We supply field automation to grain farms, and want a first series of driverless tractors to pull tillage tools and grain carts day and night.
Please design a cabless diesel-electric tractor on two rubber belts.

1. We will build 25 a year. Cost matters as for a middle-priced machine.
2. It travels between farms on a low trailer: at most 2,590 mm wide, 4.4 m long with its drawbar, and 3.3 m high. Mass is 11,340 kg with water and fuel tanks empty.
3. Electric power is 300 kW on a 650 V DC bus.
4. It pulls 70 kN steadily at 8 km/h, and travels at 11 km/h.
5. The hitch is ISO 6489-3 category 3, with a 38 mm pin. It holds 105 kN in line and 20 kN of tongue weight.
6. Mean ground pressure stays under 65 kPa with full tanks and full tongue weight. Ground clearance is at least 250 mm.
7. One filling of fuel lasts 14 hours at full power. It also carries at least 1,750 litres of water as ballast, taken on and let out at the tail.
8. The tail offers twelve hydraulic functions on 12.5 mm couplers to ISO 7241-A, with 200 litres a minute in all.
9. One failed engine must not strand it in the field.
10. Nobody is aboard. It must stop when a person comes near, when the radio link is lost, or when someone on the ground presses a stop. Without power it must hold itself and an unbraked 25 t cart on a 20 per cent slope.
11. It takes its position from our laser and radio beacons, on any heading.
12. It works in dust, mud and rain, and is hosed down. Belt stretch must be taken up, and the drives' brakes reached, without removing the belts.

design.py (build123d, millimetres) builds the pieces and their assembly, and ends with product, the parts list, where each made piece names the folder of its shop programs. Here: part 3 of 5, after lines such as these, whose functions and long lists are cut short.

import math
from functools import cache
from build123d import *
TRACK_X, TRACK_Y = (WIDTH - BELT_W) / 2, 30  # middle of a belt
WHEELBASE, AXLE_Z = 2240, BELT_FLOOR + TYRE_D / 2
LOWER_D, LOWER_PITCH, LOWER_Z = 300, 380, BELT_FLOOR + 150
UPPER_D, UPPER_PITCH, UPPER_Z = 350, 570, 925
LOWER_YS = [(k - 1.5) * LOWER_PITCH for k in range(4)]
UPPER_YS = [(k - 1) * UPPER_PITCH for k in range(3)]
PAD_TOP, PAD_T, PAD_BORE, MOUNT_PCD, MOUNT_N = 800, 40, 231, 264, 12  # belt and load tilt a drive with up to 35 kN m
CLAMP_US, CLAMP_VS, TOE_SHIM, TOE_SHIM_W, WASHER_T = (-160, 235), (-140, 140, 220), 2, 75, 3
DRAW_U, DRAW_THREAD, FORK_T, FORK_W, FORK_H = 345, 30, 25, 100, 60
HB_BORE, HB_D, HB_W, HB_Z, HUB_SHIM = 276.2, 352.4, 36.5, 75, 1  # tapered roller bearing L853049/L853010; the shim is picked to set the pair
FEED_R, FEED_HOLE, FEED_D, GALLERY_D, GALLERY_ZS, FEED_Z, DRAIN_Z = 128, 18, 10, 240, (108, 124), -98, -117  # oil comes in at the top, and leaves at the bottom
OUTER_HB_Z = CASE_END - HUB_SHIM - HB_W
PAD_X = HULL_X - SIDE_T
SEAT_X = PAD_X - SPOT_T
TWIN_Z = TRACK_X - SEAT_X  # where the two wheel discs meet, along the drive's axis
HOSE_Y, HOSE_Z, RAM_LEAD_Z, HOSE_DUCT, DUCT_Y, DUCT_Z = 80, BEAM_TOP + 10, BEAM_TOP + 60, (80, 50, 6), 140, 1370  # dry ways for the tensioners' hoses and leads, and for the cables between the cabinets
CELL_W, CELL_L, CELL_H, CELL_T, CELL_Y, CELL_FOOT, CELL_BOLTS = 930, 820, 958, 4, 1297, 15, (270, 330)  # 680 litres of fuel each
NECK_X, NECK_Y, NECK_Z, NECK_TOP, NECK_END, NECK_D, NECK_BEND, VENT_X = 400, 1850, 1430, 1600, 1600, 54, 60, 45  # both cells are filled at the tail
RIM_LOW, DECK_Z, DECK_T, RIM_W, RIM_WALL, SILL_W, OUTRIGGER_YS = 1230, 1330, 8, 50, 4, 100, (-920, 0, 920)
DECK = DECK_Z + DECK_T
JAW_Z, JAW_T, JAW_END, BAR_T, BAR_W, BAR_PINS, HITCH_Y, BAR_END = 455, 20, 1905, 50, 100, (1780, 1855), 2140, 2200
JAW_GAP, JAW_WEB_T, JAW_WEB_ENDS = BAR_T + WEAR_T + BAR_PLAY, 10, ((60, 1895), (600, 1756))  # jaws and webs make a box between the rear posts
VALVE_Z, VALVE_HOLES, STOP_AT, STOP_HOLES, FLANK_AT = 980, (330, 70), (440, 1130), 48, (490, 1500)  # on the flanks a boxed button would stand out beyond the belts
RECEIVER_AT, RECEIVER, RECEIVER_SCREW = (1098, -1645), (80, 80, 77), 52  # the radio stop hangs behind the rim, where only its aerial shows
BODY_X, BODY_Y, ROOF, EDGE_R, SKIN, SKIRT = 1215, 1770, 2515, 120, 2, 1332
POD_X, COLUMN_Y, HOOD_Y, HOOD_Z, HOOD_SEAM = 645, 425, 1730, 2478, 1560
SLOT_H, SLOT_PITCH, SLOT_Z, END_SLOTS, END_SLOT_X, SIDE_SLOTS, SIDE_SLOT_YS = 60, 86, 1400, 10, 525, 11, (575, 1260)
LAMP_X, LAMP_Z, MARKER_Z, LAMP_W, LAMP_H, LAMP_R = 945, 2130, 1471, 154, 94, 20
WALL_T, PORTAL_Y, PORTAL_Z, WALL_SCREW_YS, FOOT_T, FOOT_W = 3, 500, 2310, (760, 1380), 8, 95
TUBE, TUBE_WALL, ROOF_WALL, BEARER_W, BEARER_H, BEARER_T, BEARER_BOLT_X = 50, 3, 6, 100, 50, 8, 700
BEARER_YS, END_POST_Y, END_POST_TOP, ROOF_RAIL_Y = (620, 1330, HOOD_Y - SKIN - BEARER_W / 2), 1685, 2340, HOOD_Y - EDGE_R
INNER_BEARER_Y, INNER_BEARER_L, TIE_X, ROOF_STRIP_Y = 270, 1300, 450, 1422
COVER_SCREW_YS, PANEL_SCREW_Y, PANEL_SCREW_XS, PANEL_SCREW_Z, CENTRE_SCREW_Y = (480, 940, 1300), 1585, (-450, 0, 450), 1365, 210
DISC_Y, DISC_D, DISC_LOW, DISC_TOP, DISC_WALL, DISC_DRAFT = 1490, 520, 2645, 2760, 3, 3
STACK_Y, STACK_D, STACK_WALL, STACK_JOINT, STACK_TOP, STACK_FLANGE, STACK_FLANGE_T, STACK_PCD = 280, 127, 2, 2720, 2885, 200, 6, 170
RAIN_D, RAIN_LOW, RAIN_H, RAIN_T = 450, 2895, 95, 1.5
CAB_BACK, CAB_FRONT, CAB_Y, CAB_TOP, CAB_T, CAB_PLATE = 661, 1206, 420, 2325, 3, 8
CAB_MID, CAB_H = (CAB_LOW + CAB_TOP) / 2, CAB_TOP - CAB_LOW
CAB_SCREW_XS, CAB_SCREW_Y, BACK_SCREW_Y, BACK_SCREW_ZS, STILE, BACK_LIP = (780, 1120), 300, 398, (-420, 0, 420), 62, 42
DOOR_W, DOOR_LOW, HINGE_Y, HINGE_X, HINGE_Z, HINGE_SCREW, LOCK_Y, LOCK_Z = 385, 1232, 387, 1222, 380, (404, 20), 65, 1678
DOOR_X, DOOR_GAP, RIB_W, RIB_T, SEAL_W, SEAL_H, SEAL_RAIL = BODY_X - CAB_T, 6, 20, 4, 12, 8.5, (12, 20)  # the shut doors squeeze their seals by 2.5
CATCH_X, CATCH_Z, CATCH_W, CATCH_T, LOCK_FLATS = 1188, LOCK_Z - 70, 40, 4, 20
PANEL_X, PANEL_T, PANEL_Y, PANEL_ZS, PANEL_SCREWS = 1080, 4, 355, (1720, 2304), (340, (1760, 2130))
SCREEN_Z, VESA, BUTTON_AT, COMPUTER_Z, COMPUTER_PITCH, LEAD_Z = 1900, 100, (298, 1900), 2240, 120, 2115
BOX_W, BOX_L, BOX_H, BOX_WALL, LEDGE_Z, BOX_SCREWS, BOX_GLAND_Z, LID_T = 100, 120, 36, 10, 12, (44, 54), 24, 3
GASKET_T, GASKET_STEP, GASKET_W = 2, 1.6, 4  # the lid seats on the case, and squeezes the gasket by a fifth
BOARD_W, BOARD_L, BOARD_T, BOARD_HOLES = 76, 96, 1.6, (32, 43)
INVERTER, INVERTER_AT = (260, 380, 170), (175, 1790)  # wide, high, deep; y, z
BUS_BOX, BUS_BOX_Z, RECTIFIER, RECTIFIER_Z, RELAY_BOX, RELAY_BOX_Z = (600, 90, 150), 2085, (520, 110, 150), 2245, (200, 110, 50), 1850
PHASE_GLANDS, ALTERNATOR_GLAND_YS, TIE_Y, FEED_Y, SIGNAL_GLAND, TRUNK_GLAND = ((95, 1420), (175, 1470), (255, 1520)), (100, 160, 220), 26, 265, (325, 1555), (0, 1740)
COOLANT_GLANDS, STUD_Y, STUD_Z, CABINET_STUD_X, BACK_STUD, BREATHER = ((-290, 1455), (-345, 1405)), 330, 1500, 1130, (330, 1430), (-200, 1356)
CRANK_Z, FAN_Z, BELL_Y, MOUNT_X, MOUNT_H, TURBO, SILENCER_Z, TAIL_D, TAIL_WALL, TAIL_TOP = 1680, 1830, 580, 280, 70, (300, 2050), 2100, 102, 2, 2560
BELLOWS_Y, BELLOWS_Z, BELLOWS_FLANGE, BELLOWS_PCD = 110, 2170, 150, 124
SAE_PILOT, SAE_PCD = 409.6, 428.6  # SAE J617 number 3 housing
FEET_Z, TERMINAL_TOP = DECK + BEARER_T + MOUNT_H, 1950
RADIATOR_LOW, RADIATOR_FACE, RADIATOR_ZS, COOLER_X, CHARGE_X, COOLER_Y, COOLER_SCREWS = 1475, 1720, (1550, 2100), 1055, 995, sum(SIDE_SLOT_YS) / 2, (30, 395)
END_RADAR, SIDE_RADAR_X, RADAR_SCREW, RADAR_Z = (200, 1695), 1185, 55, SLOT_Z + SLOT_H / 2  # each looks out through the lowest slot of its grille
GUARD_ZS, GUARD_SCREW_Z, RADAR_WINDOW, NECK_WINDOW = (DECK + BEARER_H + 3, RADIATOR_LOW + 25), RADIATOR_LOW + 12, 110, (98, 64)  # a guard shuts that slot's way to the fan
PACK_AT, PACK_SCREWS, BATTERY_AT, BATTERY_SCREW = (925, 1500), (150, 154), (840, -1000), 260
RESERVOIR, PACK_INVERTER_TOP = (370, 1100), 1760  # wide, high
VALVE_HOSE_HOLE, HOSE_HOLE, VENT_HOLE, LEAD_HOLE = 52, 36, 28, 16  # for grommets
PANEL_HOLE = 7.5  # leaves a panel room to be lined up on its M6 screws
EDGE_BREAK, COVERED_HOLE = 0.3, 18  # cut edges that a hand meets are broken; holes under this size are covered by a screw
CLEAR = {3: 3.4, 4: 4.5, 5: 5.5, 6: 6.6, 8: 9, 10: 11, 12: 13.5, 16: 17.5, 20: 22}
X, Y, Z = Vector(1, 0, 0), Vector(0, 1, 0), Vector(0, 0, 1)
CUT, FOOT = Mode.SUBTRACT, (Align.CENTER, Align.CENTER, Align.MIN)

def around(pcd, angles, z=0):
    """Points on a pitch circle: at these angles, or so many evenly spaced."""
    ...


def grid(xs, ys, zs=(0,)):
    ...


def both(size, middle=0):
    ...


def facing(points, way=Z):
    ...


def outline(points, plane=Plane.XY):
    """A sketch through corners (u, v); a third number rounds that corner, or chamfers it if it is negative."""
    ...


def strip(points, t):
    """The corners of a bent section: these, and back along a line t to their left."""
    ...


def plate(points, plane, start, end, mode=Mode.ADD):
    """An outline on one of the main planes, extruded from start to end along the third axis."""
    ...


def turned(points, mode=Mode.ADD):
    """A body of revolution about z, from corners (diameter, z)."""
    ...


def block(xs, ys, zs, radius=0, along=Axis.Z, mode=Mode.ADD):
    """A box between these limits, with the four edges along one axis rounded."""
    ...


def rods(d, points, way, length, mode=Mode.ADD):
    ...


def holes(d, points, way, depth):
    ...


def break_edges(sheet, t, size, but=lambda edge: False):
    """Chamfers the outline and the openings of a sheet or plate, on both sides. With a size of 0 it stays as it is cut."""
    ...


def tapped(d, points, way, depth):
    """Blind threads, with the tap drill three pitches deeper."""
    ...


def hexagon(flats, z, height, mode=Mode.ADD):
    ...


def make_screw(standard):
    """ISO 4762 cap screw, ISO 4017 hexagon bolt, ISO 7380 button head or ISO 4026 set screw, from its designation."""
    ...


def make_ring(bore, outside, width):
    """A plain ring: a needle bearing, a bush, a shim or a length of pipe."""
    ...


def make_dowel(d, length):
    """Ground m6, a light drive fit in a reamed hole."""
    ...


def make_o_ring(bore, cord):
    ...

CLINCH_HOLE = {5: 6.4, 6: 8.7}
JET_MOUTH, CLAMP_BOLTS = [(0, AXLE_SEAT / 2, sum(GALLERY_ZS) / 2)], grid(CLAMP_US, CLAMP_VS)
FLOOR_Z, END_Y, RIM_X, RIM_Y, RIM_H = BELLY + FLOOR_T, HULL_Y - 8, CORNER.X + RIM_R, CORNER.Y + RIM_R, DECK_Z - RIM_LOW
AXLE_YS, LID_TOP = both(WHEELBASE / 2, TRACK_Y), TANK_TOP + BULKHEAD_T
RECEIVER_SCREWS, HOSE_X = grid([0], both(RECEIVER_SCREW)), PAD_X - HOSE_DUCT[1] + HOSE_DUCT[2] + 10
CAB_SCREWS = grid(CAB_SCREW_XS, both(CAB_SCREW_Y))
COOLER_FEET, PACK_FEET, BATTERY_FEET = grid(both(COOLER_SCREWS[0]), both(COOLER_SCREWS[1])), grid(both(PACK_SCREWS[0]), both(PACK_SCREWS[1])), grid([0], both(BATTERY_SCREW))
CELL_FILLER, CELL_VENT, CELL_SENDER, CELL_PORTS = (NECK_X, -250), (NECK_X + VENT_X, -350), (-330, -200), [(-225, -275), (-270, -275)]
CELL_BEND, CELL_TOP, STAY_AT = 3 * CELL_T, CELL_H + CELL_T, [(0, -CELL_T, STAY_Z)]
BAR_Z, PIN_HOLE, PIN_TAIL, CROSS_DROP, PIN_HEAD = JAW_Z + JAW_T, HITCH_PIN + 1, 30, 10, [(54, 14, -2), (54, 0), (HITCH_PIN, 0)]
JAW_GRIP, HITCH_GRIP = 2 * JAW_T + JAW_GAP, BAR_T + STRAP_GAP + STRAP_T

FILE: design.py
def make_dome_stay():
    r, top = STACK_D / 2, RAIN_LOW + RAIN_H - RAIN_T
    with BuildPart() as stay:
        plate([(r, STACK_TOP - 70), (r + 14, STACK_TOP - 70), (r + 24, top), (r - 20, top), (r, STACK_TOP + 10)], Plane.XZ, -1.5, 1.5)
    return stay.part


def rain_dome_section():
    return strip([(RAIN_D / 2, 0), (RAIN_D / 2 - 6, RAIN_H - 62, 35), (140, RAIN_H, 130), (0, RAIN_H)], RAIN_T)


def make_dome():
    with BuildPart() as dome:
        revolve(outline(rain_dome_section(), Plane.XZ), Axis.Z)
    return dome.part


# ---------------------------------------------------------------- side cabinet, the left one
BACK_X = CAB_BACK - CAB_PLATE
BACK_SCREWS = [(BACK_X, y, CAB_MID + z) for y in both(BACK_SCREW_Y) for z in BACK_SCREW_ZS]
HINGE_SCREWS = [(CAB_FRONT, HINGE_SCREW[0], z + dz) for z in both(HINGE_Z) for dz in both(HINGE_SCREW[1])]
UNITS = {"Inverter": (INVERTER, [(s * INVERTER_AT[0], INVERTER_AT[1]) for s in (-1, 1)]), "Bus box": (BUS_BOX, [(0, BUS_BOX_Z)]), "Rectifier": (RECTIFIER, [(0, RECTIFIER_Z)])}
POWER_GLANDS = [(s * y, z) for y, z in PHASE_GLANDS for s in (-1, 1)] + [(y, RECTIFIER_Z) for y in ALTERNATOR_GLAND_YS] + [(y, DUCT_Z) for y in both(TIE_Y)]
POWER_GLANDS += [(FEED_Y, z) for z in both(23, BUS_BOX_Z)] + list(COOLANT_GLANDS)
SIGNAL_GLANDS = [(s * SIGNAL_GLAND[0], SIGNAL_GLAND[1]) for s in (-1, 1)] + [(y, DUCT_Z) for y in both(DUCT_Y)]
COMPUTER_YS, UNIT_FOOT, UNIT_GAP = [k * COMPUTER_PITCH for k in range(-2, 3)], 8, 14
BOX_CORNERS, BOARD_CORNERS = grid(both(BOX_SCREWS[0]), both(BOX_SCREWS[1])), grid(both(BOARD_HOLES[0]), both(BOARD_HOLES[1]))
STRIP_SCREWS, PANEL_LEADS = grid(both(280), [0]), grid(COMPUTER_YS, [LEAD_Z]) + [(0, SCREEN_Z + 100, 0)]


def unit_feet(size):
    return grid(both(size[0] / 2 + 14), both(size[1] / 2 - 20))


def make_cabinet_side():
    """About its own middle height, so that it serves both ends of the cabinet."""
    bend = 2 * CAB_T
    with BuildPart() as side:
        plate(strip([(CAB_FRONT, CAB_Y - STILE), (CAB_FRONT, CAB_Y, bend), (CAB_BACK, CAB_Y, bend), (CAB_BACK, CAB_Y - BACK_LIP)], CAB_T), Plane.XY, -CAB_H / 2, CAB_H / 2)
        holes(CLINCH_HOLE[5], HINGE_SCREWS, -X, CAB_T)
        holes(CLINCH_HOLE[6], grid([CAB_BACK], [BACK_SCREW_Y], BACK_SCREW_ZS), X, CAB_T)
    return side.part


def make_cabinet_floor():
    with BuildPart() as floor:
        block((CAB_BACK, CAB_FRONT), both(CAB_Y), (0, CAB_PLATE), 3)
        holes(8, CAB_SCREWS, Z, CAB_PLATE)
    return floor.part


def make_cabinet_top(edge=EDGE_BREAK):
    with BuildPart() as top:
        block((CAB_BACK, BODY_X), both(CAB_Y), (0, CAB_T), 3)
        break_edges(top, CAB_T, edge)
    return top.part


def make_catch_bar():
    """An angle along z, with its heel on the axis."""
    with BuildPart() as bar:
        plate([(0, 0), (CATCH_W, 0), (CATCH_W, CATCH_T), (CATCH_T, CATCH_T), (CATCH_T, CATCH_W), (0, CATCH_W)], Plane.XY, CAB_T - CAB_Y, CAB_Y - CAB_T)
    return bar.part


OPENING_Y, OPENING_Z = CAB_Y - STILE, CAB_H / 2 - SEAL_RAIL[1]


def make_seal_rail():
    """Above and below the opening, flush with the stiles."""
    with BuildPart() as rail:
        Box(*SEAL_RAIL, 2 * OPENING_Y)
    return rail.part


def make_door_seal():
    """A soft sponge strip round the opening, flat on z = 0; each door squeezes it with about 300 N."""
    with BuildPart() as seal:
        block(both(OPENING_Y + 1 + SEAL_W), both(OPENING_Z + 1 + SEAL_W), (0, SEAL_H), SEAL_W + 2)
        block(both(OPENING_Y + 1), both(OPENING_Z + 1), (0, SEAL_H), 2, mode=CUT)
    return seal.part


def make_meeting_seal():
    """Stuck on the edge and rib of one door, at y = 0; it wipes the other's, so that either opens first."""
    with BuildPart() as seal:
        block(both(4), (-SEAL_H, 0), both(OPENING_Z + 1), 2)
    return seal.part


def make_door_rib():
    """It keeps the door's free edge straight against the seals."""
    with BuildPart() as rib:
        block((-RIB_W, 0), both(RIB_T / 2), both(OPENING_Z - 3))
    return rib.part


def make_panel_cleat():
    with BuildPart() as cleat:
        block(both(CAB_PLATE / 2), (PANEL_SCREWS[0] - 15, CAB_Y - CAB_T), (PANEL_ZS[0], PANEL_ZS[1] - 40))
        holes(6, grid([-CAB_PLATE], [PANEL_SCREWS[0]], PANEL_SCREWS[1]), X, 2 * CAB_PLATE)
    return cleat.part


def make_back_plate():
    with BuildPart() as back:
        block((BACK_X, CAB_BACK), both(CAB_Y), (DECK + 2, CAB_TOP + CAB_T), 5, Axis.X)
        holes(CLEAR[6], BACK_SCREWS, X, CAB_PLATE)
        holes(8, [(BACK_X, y + u, z + v) for size, places in UNITS.values() for y, z in places for u, v, _ in unit_feet(size)], X, CAB_PLATE)
        holes(6, [(BACK_X, u, RELAY_BOX_Z + v) for u, v, _ in unit_feet(RELAY_BOX)], X, CAB_PLATE)
        holes(32, [(BACK_X, *gland) for gland in POWER_GLANDS], X, CAB_PLATE)  # M32 x 1.5
        holes(20, [(BACK_X, *TRUNK_GLAND)], X, CAB_PLATE)  # M20 x 1.5
        holes(16, [(BACK_X, *gland) for gland in (*SIGNAL_GLANDS, BREATHER)], X, CAB_PLATE)  # M16 x 1.5
    return back.part


def make_control_panel():
    """Flat on z = 0: x lies along the tractor, y points up."""
    with BuildPart() as panel:
        block(both(PANEL_Y), PANEL_ZS, (0, PANEL_T), 5)
        holes(CLEAR[6], grid(both(PANEL_SCREWS[0]), PANEL_SCREWS[1]), Z, PANEL_T)
        holes(CLEAR[4], grid(both(VESA / 2), both(VESA / 2, SCREEN_Z)), Z, PANEL_T)  # VESA 100
        holes(4, [(y + u, COMPUTER_Z + v, 0) for y in COMPUTER_YS for u, v, _ in BOX_CORNERS], Z, PANEL_T)
        holes(CLEAR[4], [(u, LEAD_Z, 0) for u, *_ in STRIP_SCREWS], Z, PANEL_T)
        holes(LEAD_HOLE, PANEL_LEADS, Z, PANEL_T)
        holes(22.3, [(*BUTTON_AT, 0)], Z, PANEL_T)  # IEC 60947-5-1
    return panel.part


def make_door(edge=EDGE_BREAK):
    with BuildPart() as door:
        block(both(CAB_T / 2), (DOOR_GAP / 2, DOOR_W), (DOOR_LOW, CAB_TOP - 2), 4, Axis.X)
        with BuildSketch(Plane.YZ.shift_origin((0, LOCK_Y, LOCK_Z))) as cut_out:
            Circle(22.5 / 2)
            Rectangle(LOCK_FLATS + 0.2, 30, mode=Mode.INTERSECT)  # its flats keep the lock from turning
        extrude(cut_out.sketch, CAB_T, both=True, mode=CUT)
        break_edges(door, CAB_T, edge)
    return door.part


def make_hinge_post():
    """The hinge's fixed half, about its pin; the raised leaf stops the door at right angles."""
    back = CAB_FRONT - HINGE_X
    with BuildPart() as post:
        block((back, 0), (7.5, 32), both(36))
        block((0, 16), (0, 8), both(14))
        block((0, 16), (7.5, 10), both(36))
        block((back, 0.1), (7.5, 10), both(36))
        holes(14.6, [(0, 0, -15.2)], Z, 30.4)
        for z in (-36, 15.2):
            rods(13, [(0, 0, z)], Z, 20.8)
            block((-4, 4), (0, 9), (z, z + 20.8))
        rods(6, [(0, 0, -36)], Z, 72)
        holes(CLEAR[5], [(0, HINGE_SCREW[0] - HINGE_Y, z) for z in both(HINGE_SCREW[1])], -X, -back)
    return post.part


def make_hinge_leaf():
    with BuildPart() as leaf:
        block((BODY_X - HINGE_X, 0), (-40, 0), both(15))
        rods(14, [(0, 0, -15)], Z, 30)
        holes(6.1, [(0, 0, -15)], Z, 30)
    return leaf.part


CAM_Z, CAM_T, CAM_RAMP = CATCH_X - CATCH_T - 0.1 - BODY_X, 3, (12, 4)


def make_lock_barrel():
    with BuildPart() as barrel:
        turned([(14.1, 4), (46, 4, -2), (46, 0), (22, 0), (22, CAM_Z + 0.1), (14.1, CAM_Z + 0.1)])  # M22 x 1.5
        for side in (-1, 1):
            block((side * LOCK_FLATS / 2, side * LOCK_FLATS), both(LOCK_FLATS), (CAM_Z, 0), mode=CUT)
    return barrel.part


def make_lock_nut():
    with BuildPart() as nut:
        hexagon(27, -CAB_T - 5, 5)
        holes(22, [(0, 0, 0)], -Z, 10)
    return nut.part


def make_lock_knob():
    """The spindle ends in a square for the cam."""
    with BuildPart() as knob:
        turned([(0, 26), (52, 26, 6), (52, 12, 4), (22, 10), (22, 4.1), (14, 4.1), (14, CAM_Z), (0, CAM_Z)])
        block(both(4), both(4), (CAM_Z - CAM_T + 0.3, CAM_Z))
        holes(5, [(0, 0, CAM_Z - CAM_T)], Z, 12)
        block(both(1), both(5), (18, 26), mode=CUT)  # for the key
    return knob.part


def make_lock_cam():
    """Its tip has a ramp on each side, which draws the door onto its seals."""
    wing, drop = 10 + CAM_RAMP[0], CAM_Z - CAM_RAMP[1]
    with BuildPart() as cam:
        block(both(10), (-40, 10), (CAM_Z - CAM_T, CAM_Z), 6)
        plate(strip([(wing, drop), (10, CAM_Z), (-10, CAM_Z), (-wing, drop)], CAM_T), Plane.XZ, -50, -28)
        block(both(4.03), both(4.03), (CAM_Z - CAM_T, CAM_Z), mode=CUT)
    return cam.part


def round_the_room(grow, zs, mode=Mode.ADD):
    block(both(BOX_W / 2 - BOX_WALL + grow), both(BOX_L / 2 - BOX_WALL + grow), zs, 7 + grow, mode=mode)


def make_computer_case():
    """The board lies on two ledges; the lid's screws go on into the panel."""
    with BuildPart() as case:
        block(both(BOX_W / 2), both(BOX_L / 2), (0, BOX_H), 6)
        round_the_room(0, (LEDGE_Z, BOX_H), CUT)
        block(both(BOX_W / 2 - BOX_WALL), both(BOARD_HOLES[1] - 5), (4, LEDGE_Z), 7, mode=CUT)
        round_the_room(GASKET_W, (BOX_H - GASKET_STEP, BOX_H), CUT)
        holes(CLEAR[4], BOX_CORNERS, Z, BOX_H)
        tapped(3, [(x, y, LEDGE_Z) for x, y, _ in BOARD_CORNERS], -Z, 7.5)
        holes(16, [(0, -BOX_L / 2, BOX_GLAND_Z)], Y, BOX_WALL)  # M16 x 1.5
    return case.part


def make_computer_gasket():
    with BuildPart() as gasket:
        round_the_room(GASKET_W - 0.3, (0, GASKET_T))
        round_the_room(0.6, (0, GASKET_T), CUT)
    return gasket.part


def make_computer_lid():
    with BuildPart() as lid:
        block(both(BOX_W / 2), both(BOX_L / 2), (0, LID_T), 6)
        holes(CLEAR[4], BOX_CORNERS, Z, LID_T)
    return lid.part


def make_computer_board():
    with BuildPart() as board:
        block(both(BOARD_W / 2), both(BOARD_L / 2), (0, BOARD_T), 5)
        holes(3.2, BOARD_CORNERS, Z, BOARD_T)
    return board.part


# ---------------------------------------------------------------- bought units
def boxed_unit(size, screw=8):
    """An electric unit in a ribbed case on two feet."""
    w, h, d = size
    with BuildPart() as unit:
        block(both(w / 2), both(h / 2), (UNIT_GAP, d - 6), 8)
        for side in (-1, 1):
            block((side * (w / 2 - 10), side * (w / 2 + 26)), both(h / 2 - 8), (0, UNIT_FOOT))
            block((side * (w / 2 - 10), side * w / 2), both(h / 2 - 8), (0, UNIT_GAP + 1))
        for k in range(-2, 3):
            block(both(w / 2 - 20), both(h / 30, k * h / 6), (d - 7, d))
        holes(CLEAR[screw], unit_feet(size), Z, UNIT_FOOT)
    return unit.part


def make_screen():
    with BuildPart() as screen:
        block(both(260), both(165), (0, 50), 12)
        block(both(233), both(132), (47, 50), mode=CUT)
        holes(4, grid(both(VESA / 2), both(VESA / 2)), Z, 10)
        holes(30, [(0, 100, 0)], Z, 12)  # recess for the plug
    return screen.part


def make_terminal_strip():
    with BuildPart() as terminals:
        block(both(295), both(25), (-40, 0), 4)
        block(both(265), both(14), (-10, 0), mode=CUT)
        holes(4, STRIP_SCREWS, -Z, 10)
    return terminals.part


def make_stop_button(wall=PANEL_T):
    with BuildPart() as button:
        turned([(0, 34), (40, 30, 5), (40, 20), (24, 18), (24, 8), (30, 8), (30, 0), (22, 0), (22, -wall), (23.2, -wall), (21, -12), (21, -45), (0, -45)])
    return button.part


def make_stop_station():
    with BuildPart() as station:
        block(both(36), both(36), (0, 55), 6)
        block(both(STOP_HOLES + 10), both(12), (0, 4), 4)
        turned([(0, 55), (26, 55), (26, 70), (44, 72), (44, 84, 5), (0, 88)])
        holes(CLEAR[6], grid(both(STOP_HOLES), [0]), Z, 4)
    return station.part


def make_stop_receiver():
    """It stands on z = 0, with the socket for its aerial on top."""
    with BuildPart() as receiver:
        block(both(RECEIVER[0] / 2), both(RECEIVER[1] / 2), (0, RECEIVER[2]), 8)
        block(both(15), both(RECEIVER_SCREW + 10), (0, 4), 5)
        holes(CLEAR[6], RECEIVER_SCREWS, Z, 4)
        holes(6, [(0, 0, RECEIVER[2])], -Z, 12)
    return receiver.part


RADAR_SCREWS = grid(both(RADAR_SCREW), [0])


def make_radar():
    """On its stand; it looks toward +y."""
    middle = RADAR_Z - DECK - FOOT_T
    with BuildPart() as radar:
        block(both(RADAR_SCREW + 10), both(18), (0, 5), 5)
        block(both(25), (-15, -9), (0, middle))
        block(both(42), (-15, 18), both(27, middle), 8, Axis.Y)
        holes(CLEAR[6], RADAR_SCREWS, Z, 5)
    return radar.part


ENGINE_FEET = grid(both(MOUNT_X), BEARER_YS[:2], [FEET_Z])
ALTERNATOR_FEET = grid(both(MOUNT_X), [INNER_BEARER_Y], [FEET_Z])
BELL_SCREWS = [(x, BELL_Y, CRANK_Z + z) for x, z, _ in around(SAE_PCD, 12)]
FAN_SCREWS = [(x, 1545, FAN_Z + z) for x, z, _ in around(80, 4)]
CLEANER_SCREWS = grid(both(45, TURBO[0]), [1330], [1900])
GUARD_SCREWS = grid(PANEL_SCREW_XS, [RADIATOR_FACE], [GUARD_SCREW_Z])
SILENCER_SCREWS = grid(both(100), [105], [TERMINAL_TOP])


def set_foot(y):
    block(both(MOUNT_X + 45), (y - 28, y + 36), (FEET_Z, FEET_Z + 20))
    plate([(-220, FEET_Z + 10), (220, FEET_Z + 10), (160, 1600), (-160, 1600)], Plane.XZ, y - 10, y + 30)

def make_engine():
    """Four-cylinder turbo diesel of the rear set, flywheel toward the middle."""
    with BuildPart() as engine:
        rods(452, [(0, BELL_Y, CRANK_Z)], Y, 120)
        block(both(170), (690, 1400), (1560, 2000), 25, Axis.Y)  # crankcase
        block(both(150), (730, 1250), (1410, 1600), 40, Axis.Y)  # sump
        block(both(150), (710, 1390), (1990, 2130), 15)  # head
        block(both(115), (730, 1370), (2080, 2220), 40, Axis.Y)  # rocker cover
        block((-270, -140), (720, 1250), (2030, 2105), 25, Axis.Y)  # inlet manifold
        rods(70, [(178, 770, TURBO[1])], Y, 390)  # exhaust manifold
        rods(80, [(170, 980, TURBO[1])], X, 100)
        for d, y, length in ((70, 880, 320), (170, 935, 80), (190, 1055, 70)):  # turbocharger
            rods(d, [(TURBO[0], y, TURBO[1])], Y, length)
        rods(56, [(TURBO[0], 1090, TURBO[1] - 30)], X, 110)
        rods(120, [(-215, 690, 1640)], Y, 250)  # starter
        block((-300, -160), (990, 1150), (1740, 1900), 20)  # injection pump
        rods(100, [(205, y, 1640) for y in (850, 970)], Z, 190)  # filters
        rods(200, [(0, 1390, CRANK_Z)], Y, 70)  # pulleys and fan hub
        rods(130, [(0, 1390, FAN_Z + 20)], Y, 70)
        rods(110, [(0, 1390, FAN_Z)], Y, 155)
        block((160, TURBO[0] + 80), (1290, 1370), (1885, 1900))  # shelf for the air cleaner
        for y in BEARER_YS[:2]:
            set_foot(y)
        holes(SAE_PILOT, [(0, BELL_Y, CRANK_Z)], Y, 10)
        holes(10, BELL_SCREWS, Y, 24)
        holes(CLEAR[12], ENGINE_FEET, Z, 20)
        holes(8, FAN_SCREWS, -Y, 18)
        holes(CLEAR[8], CLEANER_SCREWS, -Z, 15)
    return engine.part


def make_alternator():
    with BuildPart() as alternator:
        rods(380, [(0, 50, CRANK_Z)], Y, BELL_Y - 50)
        rods(452, [(0, BELL_Y - 15, CRANK_Z)], Y, 15)
        rods(SAE_PILOT - 0.1, [(0, BELL_Y, CRANK_Z)], Y, 6)
        rods(394, [(0, y, CRANK_Z) for y in range(290, 520, 45)], Y, 18)
        block(both(150), (70, 250), (CRANK_Z + 100, TERMINAL_TOP), 12)
        set_foot(INNER_BEARER_Y)
        holes(CLEAR[12], ALTERNATOR_FEET, Z, 20)
        holes(CLEAR[10], BELL_SCREWS, -Y, 15)
        holes(8, SILENCER_SCREWS, -Z, 16)
    return alternator.part


def make_fan():
    with BuildPart() as fan:
        turned([(0, 0), (190, 0), (190, 44), (130, 44), (130, 6), (0, 6)])
        with PolarLocations(215, 8):
            with Locations((0, 0, 22)):
                Box(270, 100, 4, rotation=(20, 0, 0))
        holes(CLEAR[8], around(80, 4), Z, 6)
    return fan.part


def make_rubber_mount():
    with BuildPart() as mount:
        turned([(0, 0), (80, 0), (80, 5), (68, MOUNT_H / 2, 60), (80, MOUNT_H - 5), (80, MOUNT_H), (0, MOUNT_H)])
        holes(12, [(0, 0, 0)], Z, 22)
        holes(12, [(0, 0, MOUNT_H)], -Z, 22)
    return mount.part


def make_radiator():
    x = POD_X - TUBE
    with BuildPart() as radiator:
        block(both(x), (1610, RADIATOR_FACE), (RADIATOR_LOW, 2255))
        block(both(x - 40), (1530, 1612), (RADIATOR_LOW, 2240), 30, Axis.Y)  # shroud
        rods(770, [(0, 1530, FAN_Z)], Y, 82)
        holes(740, [(0, 1530, FAN_Z)], Y, 80)
        for k in range(-5, 6):
            block(both(40, 96 * k), (RADIATOR_FACE - 4, RADIATOR_FACE), (RADIATOR_LOW + 25, 2230), mode=CUT)
        for side in (-1, 1):
            holes(8, grid([side * x], [END_POST_Y], RADIATOR_ZS), X * -side, 20)
        holes(6, GUARD_SCREWS, -Y, 12)
    return radiator.part


def guard_plate():
    """It hangs from the radiator's frame down to the end bearer; the radar looks through a window."""
    block(both(POD_X - TUBE), (RADIATOR_FACE, RADIATOR_FACE + WALL_T), GUARD_ZS, 6, Axis.Y)
    block(both(RADAR_WINDOW / 2, END_RADAR[0]), both(WALL_T, RADIATOR_FACE), both(SLOT_H / 2, RADAR_Z), 6, Axis.Y, CUT)
    holes(PANEL_HOLE, GUARD_SCREWS, Y, WALL_T)


def make_nose_guard(edge=EDGE_BREAK):
    with BuildPart() as guard:
        guard_plate()
        break_edges(guard, WALL_T, edge)
    return guard.part


def make_tail_guard(edge=EDGE_BREAK):
    """Each filler neck and its vent hose pass through a window."""
    wide, high = NECK_WINDOW
    with BuildPart() as guard:
        guard_plate()
        for x in both(NECK_X + (wide - high) / 2):
            block(both(wide / 2, x), both(WALL_T, RADIATOR_FACE), both(high / 2, NECK_Z), 25, Axis.Y, CUT)
        break_edges(guard, WALL_T, edge)
    return guard.part


def make_air_cleaner():
    with BuildPart() as cleaner:
        rods(250, [(TURBO[0], 1210, TURBO[1])], Y, 250)
        rods(84, [(TURBO[0], 1170, TURBO[1])], Y, 50)
        block(both(60, TURBO[0]), (1305, 1355), (1900, 1960))
        holes(70.4, [(TURBO[0], 1170, TURBO[1])], Y, 40)
        holes(8, CLEANER_SCREWS, Z, 16)
    return cleaner.part


SILENCER_D, PIPE_D, PIPE_WALL, PIPE_YS, TAIL_LOW = 260, 76, 2.5, (STACK_Y + 120, 915), 2240


BELLOWS_SCREWS = [(x, BELLOWS_Y, BELLOWS_Z + z) for x, z, _ in around(BELLOWS_PCD, 4)]


def make_silencer(outlet):
    """Double-walled, with mineral wool between. The front one blows through the bellows into the rear one, which has the outlet."""
    with BuildPart() as silencer:
        rods(SILENCER_D, [(-430, STACK_Y, SILENCER_Z)], X, 860)
        fillet(silencer.edges().filter_by(GeomType.CIRCLE), 25)
        rods(PIPE_D + 8, [(TURBO[0], STACK_Y, TURBO[1])], Y, 160)
        rods(93, [(0, BELLOWS_Y, BELLOWS_Z)], Y, STACK_Y - BELLOWS_Y)
        rods(BELLOWS_FLANGE, [(0, BELLOWS_Y, BELLOWS_Z)], Y, 8)
        block(both(125), (85, 250), (TERMINAL_TOP, TERMINAL_TOP + 8))
        block(both(110), (225, 250), (TERMINAL_TOP, SILENCER_Z))
        holes(PIPE_D + 0.4, [(TURBO[0], PIPE_YS[0], TURBO[1])], Y, 50)
        holes(85, [(0, BELLOWS_Y, BELLOWS_Z)], Y, 50)
        holes(8, BELLOWS_SCREWS, Y, 8)
        if outlet:
            rods(TAIL_D + 8, [(0, STACK_Y, SILENCER_Z)], Z, TAIL_LOW + 50 - SILENCER_Z)
            holes(TAIL_D + 0.4, [(0, STACK_Y, TAIL_LOW)], Z, 50)
        holes(CLEAR[8], SILENCER_SCREWS, Z, 8)
    return silencer.part


def make_down_pipe():
    return make_ring(PIPE_D - 2 * PIPE_WALL, PIPE_D, PIPE_YS[1] - PIPE_YS[0])


def make_tail_pipe():
    """It ends free in the stack, with 10 all round for the set to shake, and draws air out of the engine bay."""
    return make_ring(TAIL_D - 2 * TAIL_WALL, TAIL_D, TAIL_TOP - TAIL_LOW)


def make_bellows():
    folds = [(100 if k % 2 else 89, 12 * k) for k in range(8)]
    with BuildPart() as bellows:
        half = [*folds[1:], (89, BELLOWS_Y - 14), (89, BELLOWS_Y - 8), (BELLOWS_FLANGE, BELLOWS_Y - 8), (BELLOWS_FLANGE, BELLOWS_Y), (85, BELLOWS_Y)]
        turned([(d, -z) for d, z in reversed(half)] + folds[:1] + half)
        holes(CLEAR[8], around(BELLOWS_PCD, 4, -BELLOWS_Y), Z, 8)
        holes(CLEAR[8], around(BELLOWS_PCD, 4, BELLOWS_Y), -Z, 8)
    return bellows.part


def make_pipe_clamp():
    with BuildPart() as clamp:
        turned([(PIPE_D, 0), (PIPE_D + 4, 0), (PIPE_D + 4, 25), (PIPE_D, 25)])
        block(both(12), (PIPE_D / 2 + 1, PIPE_D / 2 + 18), (0, 25), 3)
    return clamp.part


COOLER_FACE_SCREWS = grid([55], both(357), (200, 800))


def make_cooler():
    """Core with a 24 V fan on its inner side; it stands behind a side grille."""
    with BuildPart() as cooler:
        block(both(55), both(372), (0, 1000))
        block(both(55), both(410), (0, 8))
        rods(580, [(-55, 0, 560)], -X, 55)
        holes(550, [(-56, 0, 560)], -X, 55)
        rods(150, [(-55, 0, 560)], -X, 60)
        for k in range(-3, 4):
            block((51, 55), both(42, 100 * k), (50, 980), mode=CUT)
        holes(CLEAR[8], COOLER_FEET, Z, 8)
        holes(8, COOLER_FACE_SCREWS, -X, 16)
    return cooler.part


def make_hydraulic_cooler():
    """It hangs on the face of a charge cooler, and shares its fan."""
    with BuildPart() as cooler:
        block((55, 110), both(320), (100, 900))
        block((55, 63), both(372), (150, 850))
        for k in range(-2, 3):
            block((106, 110), both(52, 120 * k), (140, 860), mode=CUT)
        holes(CLEAR[8], COOLER_FACE_SCREWS, X, 8)
    return cooler.part


def pack_base(height):
    block(both(PACK_SCREWS[0] + 20), both(PACK_SCREWS[1] + 16), (0, 8), 8)
    block(both(PACK_SCREWS[0] + 20), both(PACK_SCREWS[1] - 14), (0, height), 15)
    holes(CLEAR[8], PACK_FEET, Z, 8)


def make_power_pack():
    """A tall reservoir with the pump low inside it; the motor lies beside it, under its inverter."""
    wall, shaft = 14 - PACK_SCREWS[1], (-98, 166)
    with BuildPart() as pack:
        pack_base(8)
        block(both(RESERVOIR[0] / 2), both(wall), (0, RESERVOIR[1]), 15)
        rods(90, [(-90, 0, RESERVOIR[1])], Z, 35)  # return filter and breather
        rods(84, [(shaft[0], wall, shaft[1])], -Y, 80)
        rods(216, [(shaft[0], wall - 80, shaft[1])], -Y, 420)
        block(both(60, shaft[0]), (wall - 470, wall - 420), (0, shaft[1]))
        block((-190, -60), (wall - 500, wall - 240), (shaft[1] + 60, PACK_INVERTER_TOP - DECK), 8)
    return pack.part


def make_oil_unit():
    """Tank, cooling pump and filter; and the small charging pump, hand pump and accumulator for brakes and tensioner."""
    with BuildPart() as unit:
        pack_base(520)
        rods(130, [(-70, 0, 510)], Z, 240)
        rods(90, [(90, 65, 510)], Z, 190)
        rods(70, [(-70, -103, 510)], Z, 160)
        with Locations((85, -50, 570)):
            Sphere(65)
    return unit.part


def make_brake_resistor():
    """Its elements lie in the front engine's coolant, whose radiator sheds the heat."""
    with BuildPart() as resistor:
        pack_base(800)
        rods(110, grid(both(80), both(65), [800]), Z, 20)
    return resistor.part


def make_fuel_nipple():
    """Its dip tube ends just above the cell's floor."""
    with BuildPart() as nipple:
        turned([(8, 25 - CELL_H), (12, 25 - CELL_H), (12, -CELL_T), (13.8, -CELL_T), (13.8, 0), (20, 0), (20, 8), (13, 8), (13, 28, -1), (8, 28)])
    return nipple.part


def make_battery():
    with BuildPart() as battery:
        for side in (-1, 1):
            block(both(87.5), (side, side * 243), (8, 198), 8)  # EN 50342 size L2
        block(both(90), both(BATTERY_SCREW + 14), (0, 8), 5)
        block(both(12, -45), both(62), (198, 212))  # link
        rods(18, grid([-45], both(190), [195]), Z, 25)
        holes(CLEAR[8], BATTERY_FEET, Z, 8)
    return battery.part


def make_battery_fuse():
    with BuildPart() as fuse:
        block(both(14), (-14, 45), (0, 16), 4)
        holes(18, [(0, 0, 0)], Z, 16)
    return fuse.part


def make_valve_bank():
    """Twelve sections on the CAN bus, each with two 12.5 mm quick couplers to ISO 7241-A; flat on z = 0."""
    with BuildPart() as bank:
        block(both(VALVE_HOLES[0] + 18), both(VALVE_HOLES[1] + 18), (0, 8), 8)
        block(both(VALVE_HOLES[0] - 18), both(VALVE_HOLES[1] + 10), (0, 95))
        block((18 - VALVE_HOLES[0], 48 - VALVE_HOLES[0]), both(VALVE_HOLES[1] + 10), (0, 175))  # inlet block
        sections = [48 * (k - 5.5) + 15 for k in range(12)]
        rods(38, grid(sections, both(35), [90]), Z, 60)
        rods(36, grid(sections, [VALVE_HOLES[1]], [48]), Y, 70)
        holes(20.5, grid(sections, both(35), [150]), -Z, 25)
        holes(CLEAR[8], grid(both(VALVE_HOLES[0]), both(VALVE_HOLES[1])), Z, 8)
    return bank.part


# ---------------------------------------------------------------- where the copies stand
HALF_TURN, FLIP, ALONG_X, ALONG_Y = Rot(0, 0, 180), Rot(180, 0, 0), Plane.YZ.location, Plane.XZ.location
TWICE, BOTH_ENDS, THIRDS = [Pos(), HALF_TURN], [Pos(), FLIP], [Rot(0, 0, angle) for angle in (0, 120, 240)]
HANDS = (1, -1)  # left, right; the right side is the left one turned about z
DRIVES = [Plane((s * SEAT_X, y, AXLE_Z), x_dir=s * Y, z_dir=s * X).location for s in HANDS for y in AXLE_YS]
PAD_FACE, SLIDE_X = PAD_X - PAD_T, PAD_X - PAD_T - TOE_SHIM - PAD_T / 2
CLAMPS = [Plane((s * PAD_FACE, AXLE_YS[1] + u, AXLE_Z + v), x_dir=-Z, z_dir=-s * X).location for s in HANDS for u, v, _ in CLAMP_BOLTS]
FORKS = [Plane((s * PAD_FACE, AXLE_YS[1] + DRAW_U + FORK_T / 2, AXLE_Z), x_dir=-s * Z, z_dir=Y).location for s in HANDS]
DRAW_BOLTS = facing(grid(both(-SLIDE_X), [AXLE_YS[1] + DRAW_U + FORK_T], [AXLE_Z]), Y)
TRACKS = [Pos(0, TRACK_Y) * side * Pos(TRACK_X, 0) for side in TWICE]
LOWER, UPPER = [Pos(0, y, LOWER_Z) * ALONG_X for y in LOWER_YS], [Pos(0, y, UPPER_Z) * ALONG_X for y in UPPER_YS]
ROLLERS = [track * roller for track in TRACKS for roller in LOWER + UPPER]
HUB_BEARINGS = [Pos(0, 0, HB_Z + HB_W) * FLIP, Pos(0, 0, OUTER_HB_Z)]  # back to back
TWINS = [drive * Pos(0, 0, TWIN_Z) * end for drive in DRIVES for end in BOTH_ENDS]
CELLS = [end * Pos(0, CELL_Y, FLOOR_Z + CELL_FOOT) for end in TWICE]
FILLS = [(s * NECK_X, s * (CELL_Y + CELL_FILLER[1]), FLOOR_Z + CELL_FOOT + CELL_TOP) for s in HANDS]  # rear cell, front cell
LAMPS = [end * Pos(s * LAMP_X, BODY_Y) for end in TWICE for s in HANDS]  # rear left, rear right, front right, front left
END_RADARS = [end * Pos(*END_RADAR, DECK + BEARER_T) for end in TWICE]
SIDE_RADARS = [end * Pos(s * SIDE_RADAR_X, COOLER_Y, DECK + FOOT_T) * Rot(0, 0, -90 * s) for end in TWICE for s in HANDS]  # as LAMPS
FLANKS = [end * facing([(s * BODY_X, *FLANK_AT)], s * X)[0] for end in TWICE for s in HANDS]  # as LAMPS
RECEIVERS = [side * Pos(*RECEIVER_AT, DECK_Z) * FLIP for side in TWICE]
DISCS = [Pos(0, DISC_Y) * HALF_TURN, Pos(0, -DISC_Y)]
BACKS, PANELS = [side * Pos(CAB_BACK, 0) * ALONG_X for side in TWICE], [side * Pos(PANEL_X, 0) * ALONG_X for side in TWICE]
RELAYS = [side * Pos(BACK_X, 0, RELAY_BOX_Z) * HALF_TURN * ALONG_X for side in TWICE]
COMPUTERS = [panel * Pos(y, COMPUTER_Z, PANEL_T) for panel in PANELS for y in COMPUTER_YS]
HINGES = [side * Pos(HINGE_X, s * HINGE_Y, CAB_MID + z) * end for side in TWICE for s, end in zip(HANDS, BOTH_ENDS) for z in both(HINGE_Z)]
LOCKS = [side * Pos(BODY_X, s * LOCK_Y, LOCK_Z) * ALONG_X for side in TWICE for s in HANDS]
COOLERS, PACKS = [Pos(CHARGE_X, COOLER_Y, DECK), Pos(COOLER_X, -COOLER_Y, DECK)], [Pos(PACK_AT[0], s * PACK_AT[1], DECK) for s in HANDS]
PINS = [Pos(0, y, JAW_Z + JAW_GRIP) for y in BAR_PINS] + [Pos(0, HITCH_Y, BAR_Z + HITCH_GRIP)]
CROSS_HOLES = grid([0], BAR_PINS, [JAW_Z - CROSS_DROP])
TAIL = Pos(0, END_Y) * HALF_TURN * ALONG_Y
WEB_MIDDLE, WEB_RUN = (Vector(JAW_WEB_ENDS[0]) + Vector(JAW_WEB_ENDS[1])) / 2, Vector(JAW_WEB_ENDS[1]) - Vector(JAW_WEB_ENDS[0])
JAW_WEBS = [Pos(s * WEB_MIDDLE.X, WEB_MIDDLE.Y, BAR_Z) * Rot(0, 0, s * math.degrees(math.atan2(WEB_RUN.Y, WEB_RUN.X))) for s in HANDS]
BEARER_STUD = (560, INNER_BEARER_Y, DECK + BEARER_T)
BATTERY_POSTS = grid([BATTERY_AT[0] - 45], both(-190, BATTERY_AT[1]), [DECK + 210])  # plus, minus
COUNT, STANDARD = {}, {}


def copies(name, piece, *levels):
    """The piece at each place of the last level, within each place of the levels before it."""
    places = [Pos()]
    for level in levels:
        places = [outer * (inner if isinstance(inner, Location) else Pos(inner)) for outer in places for inner in level]
    COUNT[name] = len(places)
    return [place * piece for place in places]


def screws(name, standard, head, *levels):
    STANDARD[name] = standard
    return copies(name, make_screw(standard), *levels, facing([(0, 0, 0)], head))


def dowels(name, d, length, *levels):
    STANDARD[name] = f"ISO2338 {d}x{length}"
    return copies(name, make_dowel(d, length), *levels)


def washers(name, *levels):
    STANDARD[name] = "ISO7089 M20"
    return copies(name, make_ring(21, 37, WASHER_T), *levels)


def o_rings(name, bore, cord, *levels):
    STANDARD[name] = f"ORING {bore}x{cord}"
    return copies(name, make_o_ring(bore, cord), *levels)


def up(*heights):
    return grid([0], [0], heights)


def lot(names, k=0, of=1):
    """The k-th of so many equal lots of each piece's copies."""
    return [f"{name}-{i + 1}" for name in names.split(", ") for i in range(k * COUNT[name] // of, (k + 1) * COUNT[name] // of)]


def joined(kind, names, to):
    """Each copy with the one of the other piece that stands in the same lot."""
    return [[copy, lot(to)[i * COUNT[to] // COUNT[name]], kind] for name in names.split(", ") for i, copy in enumerate(lot(name))]


def seams(some, others):
    return [[a, b, "weld"] for a in some for b in others]


def listed(vector):
    return [round(v, 3) + 0 for v in vector]


def heading(frame, way):
    return (frame * Pos(way)).position - frame.position


def put(names, way=Z, travel=300, frame=Pos(), **words):
    return {"put": names, "from": listed(heading(frame, way)), "travel": travel, **words}


def led(names, frame, *moves):
    """Pieces that go in round a corner; the moves lead from their place outward."""
    return {"put": names, "path": [listed(heading(frame, move)) for move in moves]}


def built(name, steps, way, travel, frame=Pos()):
    """A group that is put together aside, and then goes in."""
    return [{"group": name, "steps": steps}, put([f"@{name}"], way, travel, frame)]


def cable(d, frame, *corners, finish="black rubber", ends_on="frame"):
    """Straight runs between these corners, with bends of just over three diameters."""
    points = [(frame * Pos(corner)).position for corner in corners]
    ways = [(b - a).normalized() for a, b in zip(points, points[1:])]
    through = [(points[0], ways[0])]
    for corner, before, after in zip(points[1:], ways, ways[1:]):
        run = 3.2 * d * math.tan(math.radians(before.get_angle(after)) / 2)
        through += [(corner - before * run, before), (corner + after * run, after)]
    return {"d": d, "finish": finish, "through": [["frame", listed(p), listed(way)] for p, way in through] + [[ends_on, listed(points[-1]), listed(ways[-1])]]}


# ---------------------------------------------------------------- the order of assembly
def drive_steps(k):
    at, of = DRIVES[k], lambda names: lot(names, k, len(DRIVES))
    out, back = lambda names, travel=400: put(of(names), Z, travel, at), lambda names, travel=400: put(of(names), -Z, travel, at)
    motor_bearings, cones, cups = of("Motor bearing inner ring, Motor bearing outer ring"), of("Hub bearing cone"), of("Hub bearing cup")
    hub = [out("Hub"), put(cups[:1], -Z, 80, at), back("Turning face seal", 40), put(cups[1:], Z, 80, at)]  # pressed in while the bare hub stands on the anvil
    rotor = [out("Rotor shaft"), put(of("Rotor key"), X, 40, at), back("Rotor", 500), put(motor_bearings[1::2], Z, 60, at)]
    shield = [out("End shield"), out("Shield O-ring", 40), back("Motor gland, Sensor gland, Drain banjo", 60)]
    planets = [out("Planet carrier"), put(of("Planet washer")[::2], Z, 60, at), out("Planet", 60), out("Planet bearing", 60), put(of("Planet washer")[1::2], Z, 60, at), out("Planet pin", 80)]
    ring = lambda n: [put([of(name)[n]], Z, 250, at) for name in ("Ring O-ring", "Ring gear, Gear cover")] + [put(of("Ring dowel")[n::2], Z, 250, at)] * (n < 2)
    return [out("Axle case"), back("Stator"), out("Fixed face seal"), put(cones[:1], Z, 320, at), *built(f"hub {k + 1}", hub, Z, 400, at), put(cones[1:], Z, 80, at), out("Hub shim", 60),
            out("Fixed carrier", 80), out("Carrier screw, Carrier dowel", 80), *built(f"rotor {k + 1}", rotor, -Z, 400, at), *built(f"shield {k + 1}", shield, -Z, 200, at), back("Shield screw", 80),
            put(motor_bearings[::2], -Z, 150, at), back("Shaft circlip", 150), back("Bore circlip", 150), back("Shaft seal", 150),
            put(of("Brake key"), X, 40, at), back("Brake housing, Brake discs", 120), back("Brake screw", 120), back("Encoder body, Encoder hub", 60), back("Encoder screw", 50),
            put(of("Collar screw"), X, 40, at), out("Idler pin", 60), put(of("Idler washer")[::2] + of("Sun washer"), Z, 120, at), out("Idler bearing", 120), out("Idler", 120),
            put(of("Idler washer")[1::2], Z, 60, at), out("Carrier plate", 50), out("Carrier bearing inner ring, Carrier bearing outer ring", 40), out("Second sun", 150), out("Quill washer", 40),
            *built(f"planet stage {k + 1}", planets, Z, 80, at), out("Sun quill", 250), *[step for n in range(3) for step in ring(n)], out("Cover screw", 260),
            *built(f"cap {k + 1}", [out("Drive cap"), back("Cap O-ring", 50), out("Oil plug", 40)], Z, 60, at), out("Cap screw, Drain plug", 80)]


def slide_steps(k):
    at, of = TWICE[k], lambda names: lot(names, k, 2)
    slide = [put(of("Slide plate")), put(of("Draw washer"), Y, 20), put(of("Draw bolt"), Y, 150)]
    return [put(of("Toe shim"), -X, 60, at), {"group": f"slide {k + 1}", "steps": slide}, led([f"@slide {k + 1}"], at, -120 * X, 1100 * Z),
            put(of("Clamp washer"), -X, 60, at), put(of("Clamp bolt"), -X, 120, at), put(of("Drive spacer"), X, 100, at)]


def track_steps(k):
    at, of = TRACKS[k], lambda names: lot(names, k, 2)
    ends = lambda names, end: [copy for name in names.split(", ") for copy in of(name)[end::2]]
    housings, cheeks = of("Roller housing"), of("Carrier cheek")
    carrier = [put(cheeks[:1]), put(housings[len(LOWER):], X, 300, at), put(cheeks[1:], X, 120, at), put(of("Carrier sole"), -Z, 50), put(of("Guide rod"), -Z, 50), put(of("Rod screw"), Z, 260)]
    guides = [[put([tube]), put([top], Z, 80), put([low], -Z, 80), put([wiper], Z, 30)]
              for tube, top, low, wiper in zip(of("Guide tube"), of("Guide bush")[::2], of("Guide bush")[1::2], of("Rod wiper"))]
    steps = [put(of("Inner beam cheek")), put(housings[:len(LOWER)], X, 300, at), put(of("Beam cheek"), X, 120, at), put(of("Beam lid")),
             *[step for n, guide in enumerate(guides) for step in built(f"guide {2 * k + n + 1}", guide, Z, 250)], put(of("Guide screw"), Z, 60), put(of("Ram barrel, Ram rod")), put(of("Ram screw"), Z, 300),
             *built(f"carrier {k + 1}", carrier, Z, 500), put(of("Ram bolt"), X, 260, at), put(of("Ram nut"), -X, 120, at), put(of("Roller shaft"), X, 400, at)]
    for end, way in enumerate((X, -X)):
        steps += [put(ends(names, end), way, 140, at) for names in ("Roller shim", "Roller bearing cone, Roller bearing cup", "Seal sleeve", "Roller seal")]
    return steps + [put(of("Roller key"), Y, 30, at)] + roller_wheel_steps(k, 1)


def roller_wheel_steps(k, end):
    ends = lambda names: lot(names, k, 2)[end::2]
    stack = [ends("Roller wheel"), ends("Lower tyre band") + ends("Lower roller tyre"), ends("Upper tyre band") + ends("Upper roller tyre"), ends("Ring nut")]
    return [put(layer, (X, -X)[end], 260, TRACKS[k]) for layer in stack]


def hull_steps():
    each = lambda names, way, travel, frames=TWICE: [put(lot(name, k, len(frames)), way, travel, at) for name in names.split(", ") for k, at in enumerate(frames)]
    return [put(lot("Hull floor")), put(lot("Belly rail"), -Z, 100), put(lot("Belly cross member"), -Z, 100), put(lot("Hull post"), Z, 100), put(lot("Nose plate, Tail plate"), Z, 1000),
            put(lot("Rear tank bulkhead, Water tank bulkhead, Water tank baffle, Hose duct"), Z, 100), put(lot("Overflow pipe"), Z, 100), put(lot("Water pipe"), Y, 900),
            put(lot("Front drive pad, Rear drive pad"), Z, 1000), *each("Draw fork", -X, 60), *each("Hull side", X, 100), put(lot("Cross beam"), X, 1700),
            *each("Cross flange", X, 60), put(lot("Water tank lid")), put(lot("Cable duct")), put(lot("Water coupling"), Y, 60), *each("Sill", X, 150), *each("End rim", Y, 100),
            put(lot("Outrigger")), put(lot("Side rim")), put(lot("Rim corner")), put(lot("Deck plate")),
            put(lot("Drawbar jaw")[:1], Y, 100), put(lot("Jaw web"), Z, 100), put(lot("Drawbar jaw")[1:], Y, 100), put(lot("Wear plate"), Y, 250),
            put(lot("Deck grommet"), Z, 30), *each("Side grommet, Ram lead grommet", X, 30), put(lot("Tail grommet, Valve gland"), Y, 30), *each("Stop gland", Y, 30),
            *[put(lot(name), -Z, 100) for name in ("Manhole gasket", "Manhole cover", "Manhole screw", "Stop receiver", "Receiver screw, Receiver aerial")]]


def cell_steps(k):
    of = lambda names: lot(names, k, 2)
    return [put(of("Fuel cell shell")), put(of("Fuel cell foot"), -Z, 50), put(of("Fuel cell baffle, Fuel cell end"), Z, 1000), put(of("Cell stay"), Y, 900), put(of("Fuel cell lid")),
            put(of("Fuel elbow, Vent nipple, Level sender, Fuel nipple"), Z, 1000), put(of("Cell plug"), -Z, 40)]


def body_frame_steps():
    return [put(lot("Roof rail")[:1]), put(lot("Roof bridge, Sensor bridge"), -X, 100), put(lot("Roof rail")[1:], -X, 100), put(lot("Body post"), -Z, 100), put(lot("Roof knee"), -Z, 300),
            put(lot("End post"), -Z, 200), put(lot("Engine bearer, End bearer"), -Z, 100), put(lot("Bearer tie"), -Z, 100), put(lot("Alternator bearer"), -Z, 100),
            put(lot("Engine mount, Bearer stud"), Z, 80), put(lot("Mount stud"), -Z, 60)]


def generator_steps(k):
    at, of = TWICE[k], lambda names: lot(names, k, 2)
    return [put(of("Engine")), put(of("Alternator"), -Y, 60, at), *[led(lot("Bell screw", 2 * k + n, 4), at, -60 * Y, 400 * s * Z) for n, s in enumerate(HANDS)],
            put(of("Air cleaner"), Y, 320, at), put(of("Cleaner screw"), -Z, 100), put(of("Fan"), Y, 60, at),
            put(of("Fan screw"), Y, 80, at), put(of("Down pipe"), -Y, 60, at), put(of("Pipe clamp"), -Y, 520, at), put([lot("Rear silencer, Front silencer")[k]], -Y, 400, at),
            put(of("Silencer screw"), Z, 300)]


def cabinet_steps(k):
    at, of = TWICE[k], lambda names: lot(names, k, 2)
    front, behind = lambda names, travel=120: put(of(names), X, travel, at), lambda names, travel=80: put(of(names), -X, travel, at)
    panel = [front("Control panel"), front("Lead grommet"), front("Screen, Stop button, Computer case"), behind("Screen screw, Terminal strip"), front("Strip screw"), put(of("Computer gland"), -Z, 20), front("Computer board"),
             front("Board screw"), front("Computer gasket"), front("Computer lid"), front("Lid screw")]
    back = [front("Back plate"), behind("Power gland, Signal gland, Trunk gland, Cabinet breather, Relay box, Back stud"), behind("Relay screw"), front("Inverter, Bus box, Rectifier"), front("Unit screw", 200)]
    return [put(of("Cabinet floor")), put(of("Cabinet side")), behind("Hinge nut", 15), front("Back nut", 15), *[put([stud], -s * Y, 30, at) for stud, s in zip(of("Cabinet stud"), HANDS)],
            put(of("Panel cleat, Catch bar"), Z, 800), front("Seal rail"), put(of("Cabinet top")), *built(f"panel {k + 1}", panel, X, 250, at), front("Panel screw", 180), front("Door seal"),
            *[step for n in (2 * k, 2 * k + 1) for step in built(f"door {n + 1}", door_steps(n), X, 60, at)], front("Hinge screw"), behind("Lock cam", 700), behind("Cam screw", 700),
            *built(f"back {k + 1}", back, -X, 250, at), behind("Back screw")]


def door_steps(k):
    at, of = TWICE[k // 2], lambda names: lot(names, k, 4)
    return [put(of("Door")), put(of("Hinge post, Hinge leaf"), X, 50, at), put(of("Lock barrel, Lock knob"), X, 50, at), put(of("Lock nut, Door stud, Door rib"), -X, 40, at),
            *[put(lot("Meeting seal", k // 2, 2), -Y, 30, at)] * (k % 2 == 0)]


POD_SKINS = [("Pod side", "Pod end", 0), ("Pod side mirrored", "Pod end mirrored", 1), ("Pod side", "Pod end", 1), ("Pod side mirrored", "Pod end mirrored", 0)]  # as LAMPS


def pod_steps(k):
    (side, end, n), at, of = POD_SKINS[k], LAMPS[k], lambda names: lot(names, k, 4)
    inward = -heading(at, X) * HANDS[k % 2]
    return [put([lot(side)[n]]), put([lot(end)[n]], Y, 60, at), put(of("Pod corner")), put(of("Pod foot"), -Z, 60), put(of("Pod wall"), inward, 60), put(of("Pod nut"), -inward, 20),
            put(of("Lamp grommet"), Y, 40, at), put(of("Work lamp") + [lot("Red marker, Dark marker")[k]], Y, 80, at), put(of("Side radar"), Z, 80), put(of("Side radar screw"), Z, 80),
            put(of("Flank button"), -inward, 60)]


def sensor_steps(k):
    of = lambda names: lot(names, k, 2)
    return [*built(f"stalk {k + 1}", [put(of("Stalk flange")), put(of("Stalk"))], Z, 60), put(of("Stalk screw"), Z, 160), put(of("Laser head")), put(of("Head screw"), Y, 60, DISCS[k]),
            *[put(of(name), Z, 150) for name in ("Sensor base", "Base screw", "Radio unit", "Radio screw", "Sensor cover")]]


def assembly_order():
    order = hull_steps() + slide_steps(0) + slide_steps(1)
    for k, at in enumerate(DRIVES):
        order += [*built(f"drive {k + 1}", drive_steps(k), Z, 300, at), led(lot(("Drive bolt", "Rear drive bolt")[k % 2], k // 2, 2) + lot("Feed banjo", k, 4), at, -220 * Z, 1100 * Y)]
    for k, at in enumerate(TWICE):
        order += [*built(f"fuel cell {k + 1}", cell_steps(k), Z, 1100), put(lot("Cell bolt", k, 2), -Z, 100)]
    order += [put(lot("Drive hatch"), -Z, 60), put(lot("Hatch screw"), -Z, 60), *built("body frame", body_frame_steps(), Z, 200), put(lot("Bearer bolt"), Z, 80)]
    for k, at in enumerate(TWICE):
        of = lambda names: lot(names, k, 2)
        order += [*built(f"generator set {k + 1}", generator_steps(k), Y, 1900, at), put(of("Engine bolt"), Z, 80), put(of("End radar"), Z, 80), put(of("End radar screw"), Z, 80),
                  put(of("Radiator"), Y, 300, at), put(of("Radiator screw")[:2], X, 120, at), put(of("Radiator screw")[2:], -X, 120, at),
                  put([lot("Tail guard, Nose guard")[k]], Y, 60, at), put(of("Guard screw"), Y, 60, at)]
    order += [put(lot("Bellows"), Z, 400), *[led(lot("Bellows screw", 2 * k, 4), at, -40 * Y, 400 * Z) for k, at in enumerate(TWICE)],
              *[led(lot("Bellows screw", 2 * k + 1, 4), at, -40 * Y, -80 * Z, 200 * X, 500 * Z) for k, at in enumerate(TWICE)], put(lot("Tail pipe"), Z, 300),
              *[put(lot(names), Z, 1200) for names in ("Power pack, Brake resistor, Oil unit, Battery", "Charge cooler, Oil cooler")], put(lot("Deck screw, Battery fuse"), Z, 60),
              put(lot("Hydraulic cooler"), X, 200), put(lot("Cooler screw"), X, 200)]
    for k, at in enumerate(TWICE):
        order += [*built(f"cabinet {k + 1}", cabinet_steps(k), X, 700, at), put(lot("Cabinet screw", k, 2), -Z, 130)]
    for k, at in enumerate(LAMPS):
        inward = -heading(at, X) * HANDS[k % 2]
        order += [*built(f"pod {k + 1}", pod_steps(k), Z, 1300), put(lot("Pod screw", k, 4), -Z, 130), put(lot("Wall screw", k, 4), inward, 100)]
    stack = [put(lot("Centre roof")), put(lot("Roof hoop")), put(lot("Stack flange")), put(lot("Stack screw"), -Z, 40), put(lot("Lower stack"))]
    dome = [put(lot("Upper stack")), put(lot("Dome stay")), put(lot("Dome"))]
    order += [*built("roof", stack, Z, 400), put(lot("Band clamp")), *built("dome", dome, Z, 100), put(lot("Roof strip")), *[put(lot("Grille panel", k, 2), Y, 300, at) for k, at in enumerate(TWICE)],
              *[put(lot("Grille screw", k, 2), Y, 60, at) for k, at in enumerate(TWICE)], *sensor_steps(0), *sensor_steps(1), put(lot("Aerial, Disc screw"), Z, 60),
              led(lot("Roof cover"), Pos(), 60 * Z, 2000 * X), put(lot("Roof screw"), Z, 80)]
    for k in range(2):
        order += [*built(f"neck {k + 1}", [put(lot("Neck bracket", k, 2)), put(lot("Fuel filler", k, 2), Y, 250), put(lot("Neck grommet", k, 2), Y, 30)], Y, 250), put(lot("Neck screw", k, 2), Y, 100)]
    for k, at in enumerate(TRACKS):
        wheels = lambda end: put([copy for name in ("Wheel", "Tyre") for copy in lot(name, k, 2)[end::2]], X, 700, at)
        order += [*built(f"roller beam {k + 1}", track_steps(k), X, 700, at), led(lot("Beam bolt", k, 2), at, -245 * X, -450 * Z), wheels(1), put(lot("Belt", k, 2), X, 700, at), wheels(0),
                  put(lot("Wheel bolt", k, 2), X, 350, at), *roller_wheel_steps(k, 0), put(lot("Hub cap", k, 2), X, 120, at), put(lot("Hub cap screw", k, 2), X, 120, at)]
    stations = [put(lot(name, k, 2), Y, travel, at) for name, travel in (("Stop station", 200), ("Station screw", 180)) for k, at in enumerate(TWICE)]
    return order + [put(lot("Valve bank"), Y, 200), put(lot("Valve screw"), Y, 180), *stations, put(lot("Drawbar"), Y, 250),
                    put(lot("Strap spacer"), Z, 100), put(lot("Hammer strap"), Z, 100), put(lot("Strap bolt"), Z, 200), put(lot("Drawbar pin"), Z, 230), put(lot("Cross bolt"), X, 80), put(lot("Cross nut"), -X, 40),
                    *built("hitch pin", [put(lot("Hitch pin")), put(lot("Pin handle"), X, 100)], Z, 230), put(lot("Hitch clip"), X, 80)]


# ---------------------------------------------------------------- cables and hoses
POWER, EARTH = "orange rubber", "green rubber"
DOORS = ("rear left door", "front left door", "front right door", "rear right door")
PHASE_X, ENCODER_X, BRAKE_X, OIL_X, LOOM_X, RISER_X, LINK_X = 480, 496, 548, SEAT_X + FEED_Z, 585, 900, 980  # each kind of line has its own plane inside the hull
LAMP_WAY_Y, TAIL_Y = 1690, END_Y + 45
BATTERY_TIE_XS, BATTERY_TIE_Z, DUCT_MOUTH_X = (580, 562), 1600, 605  # plus and minus
STRIP_X, UNIT_X, RELAY_X, PACK_X = PANEL_X - 40, CAB_BACK + UNIT_GAP, BACK_X - RELAY_BOX[2] / 2, PACK_AT[0] - PACK_SCREWS[0] - 20
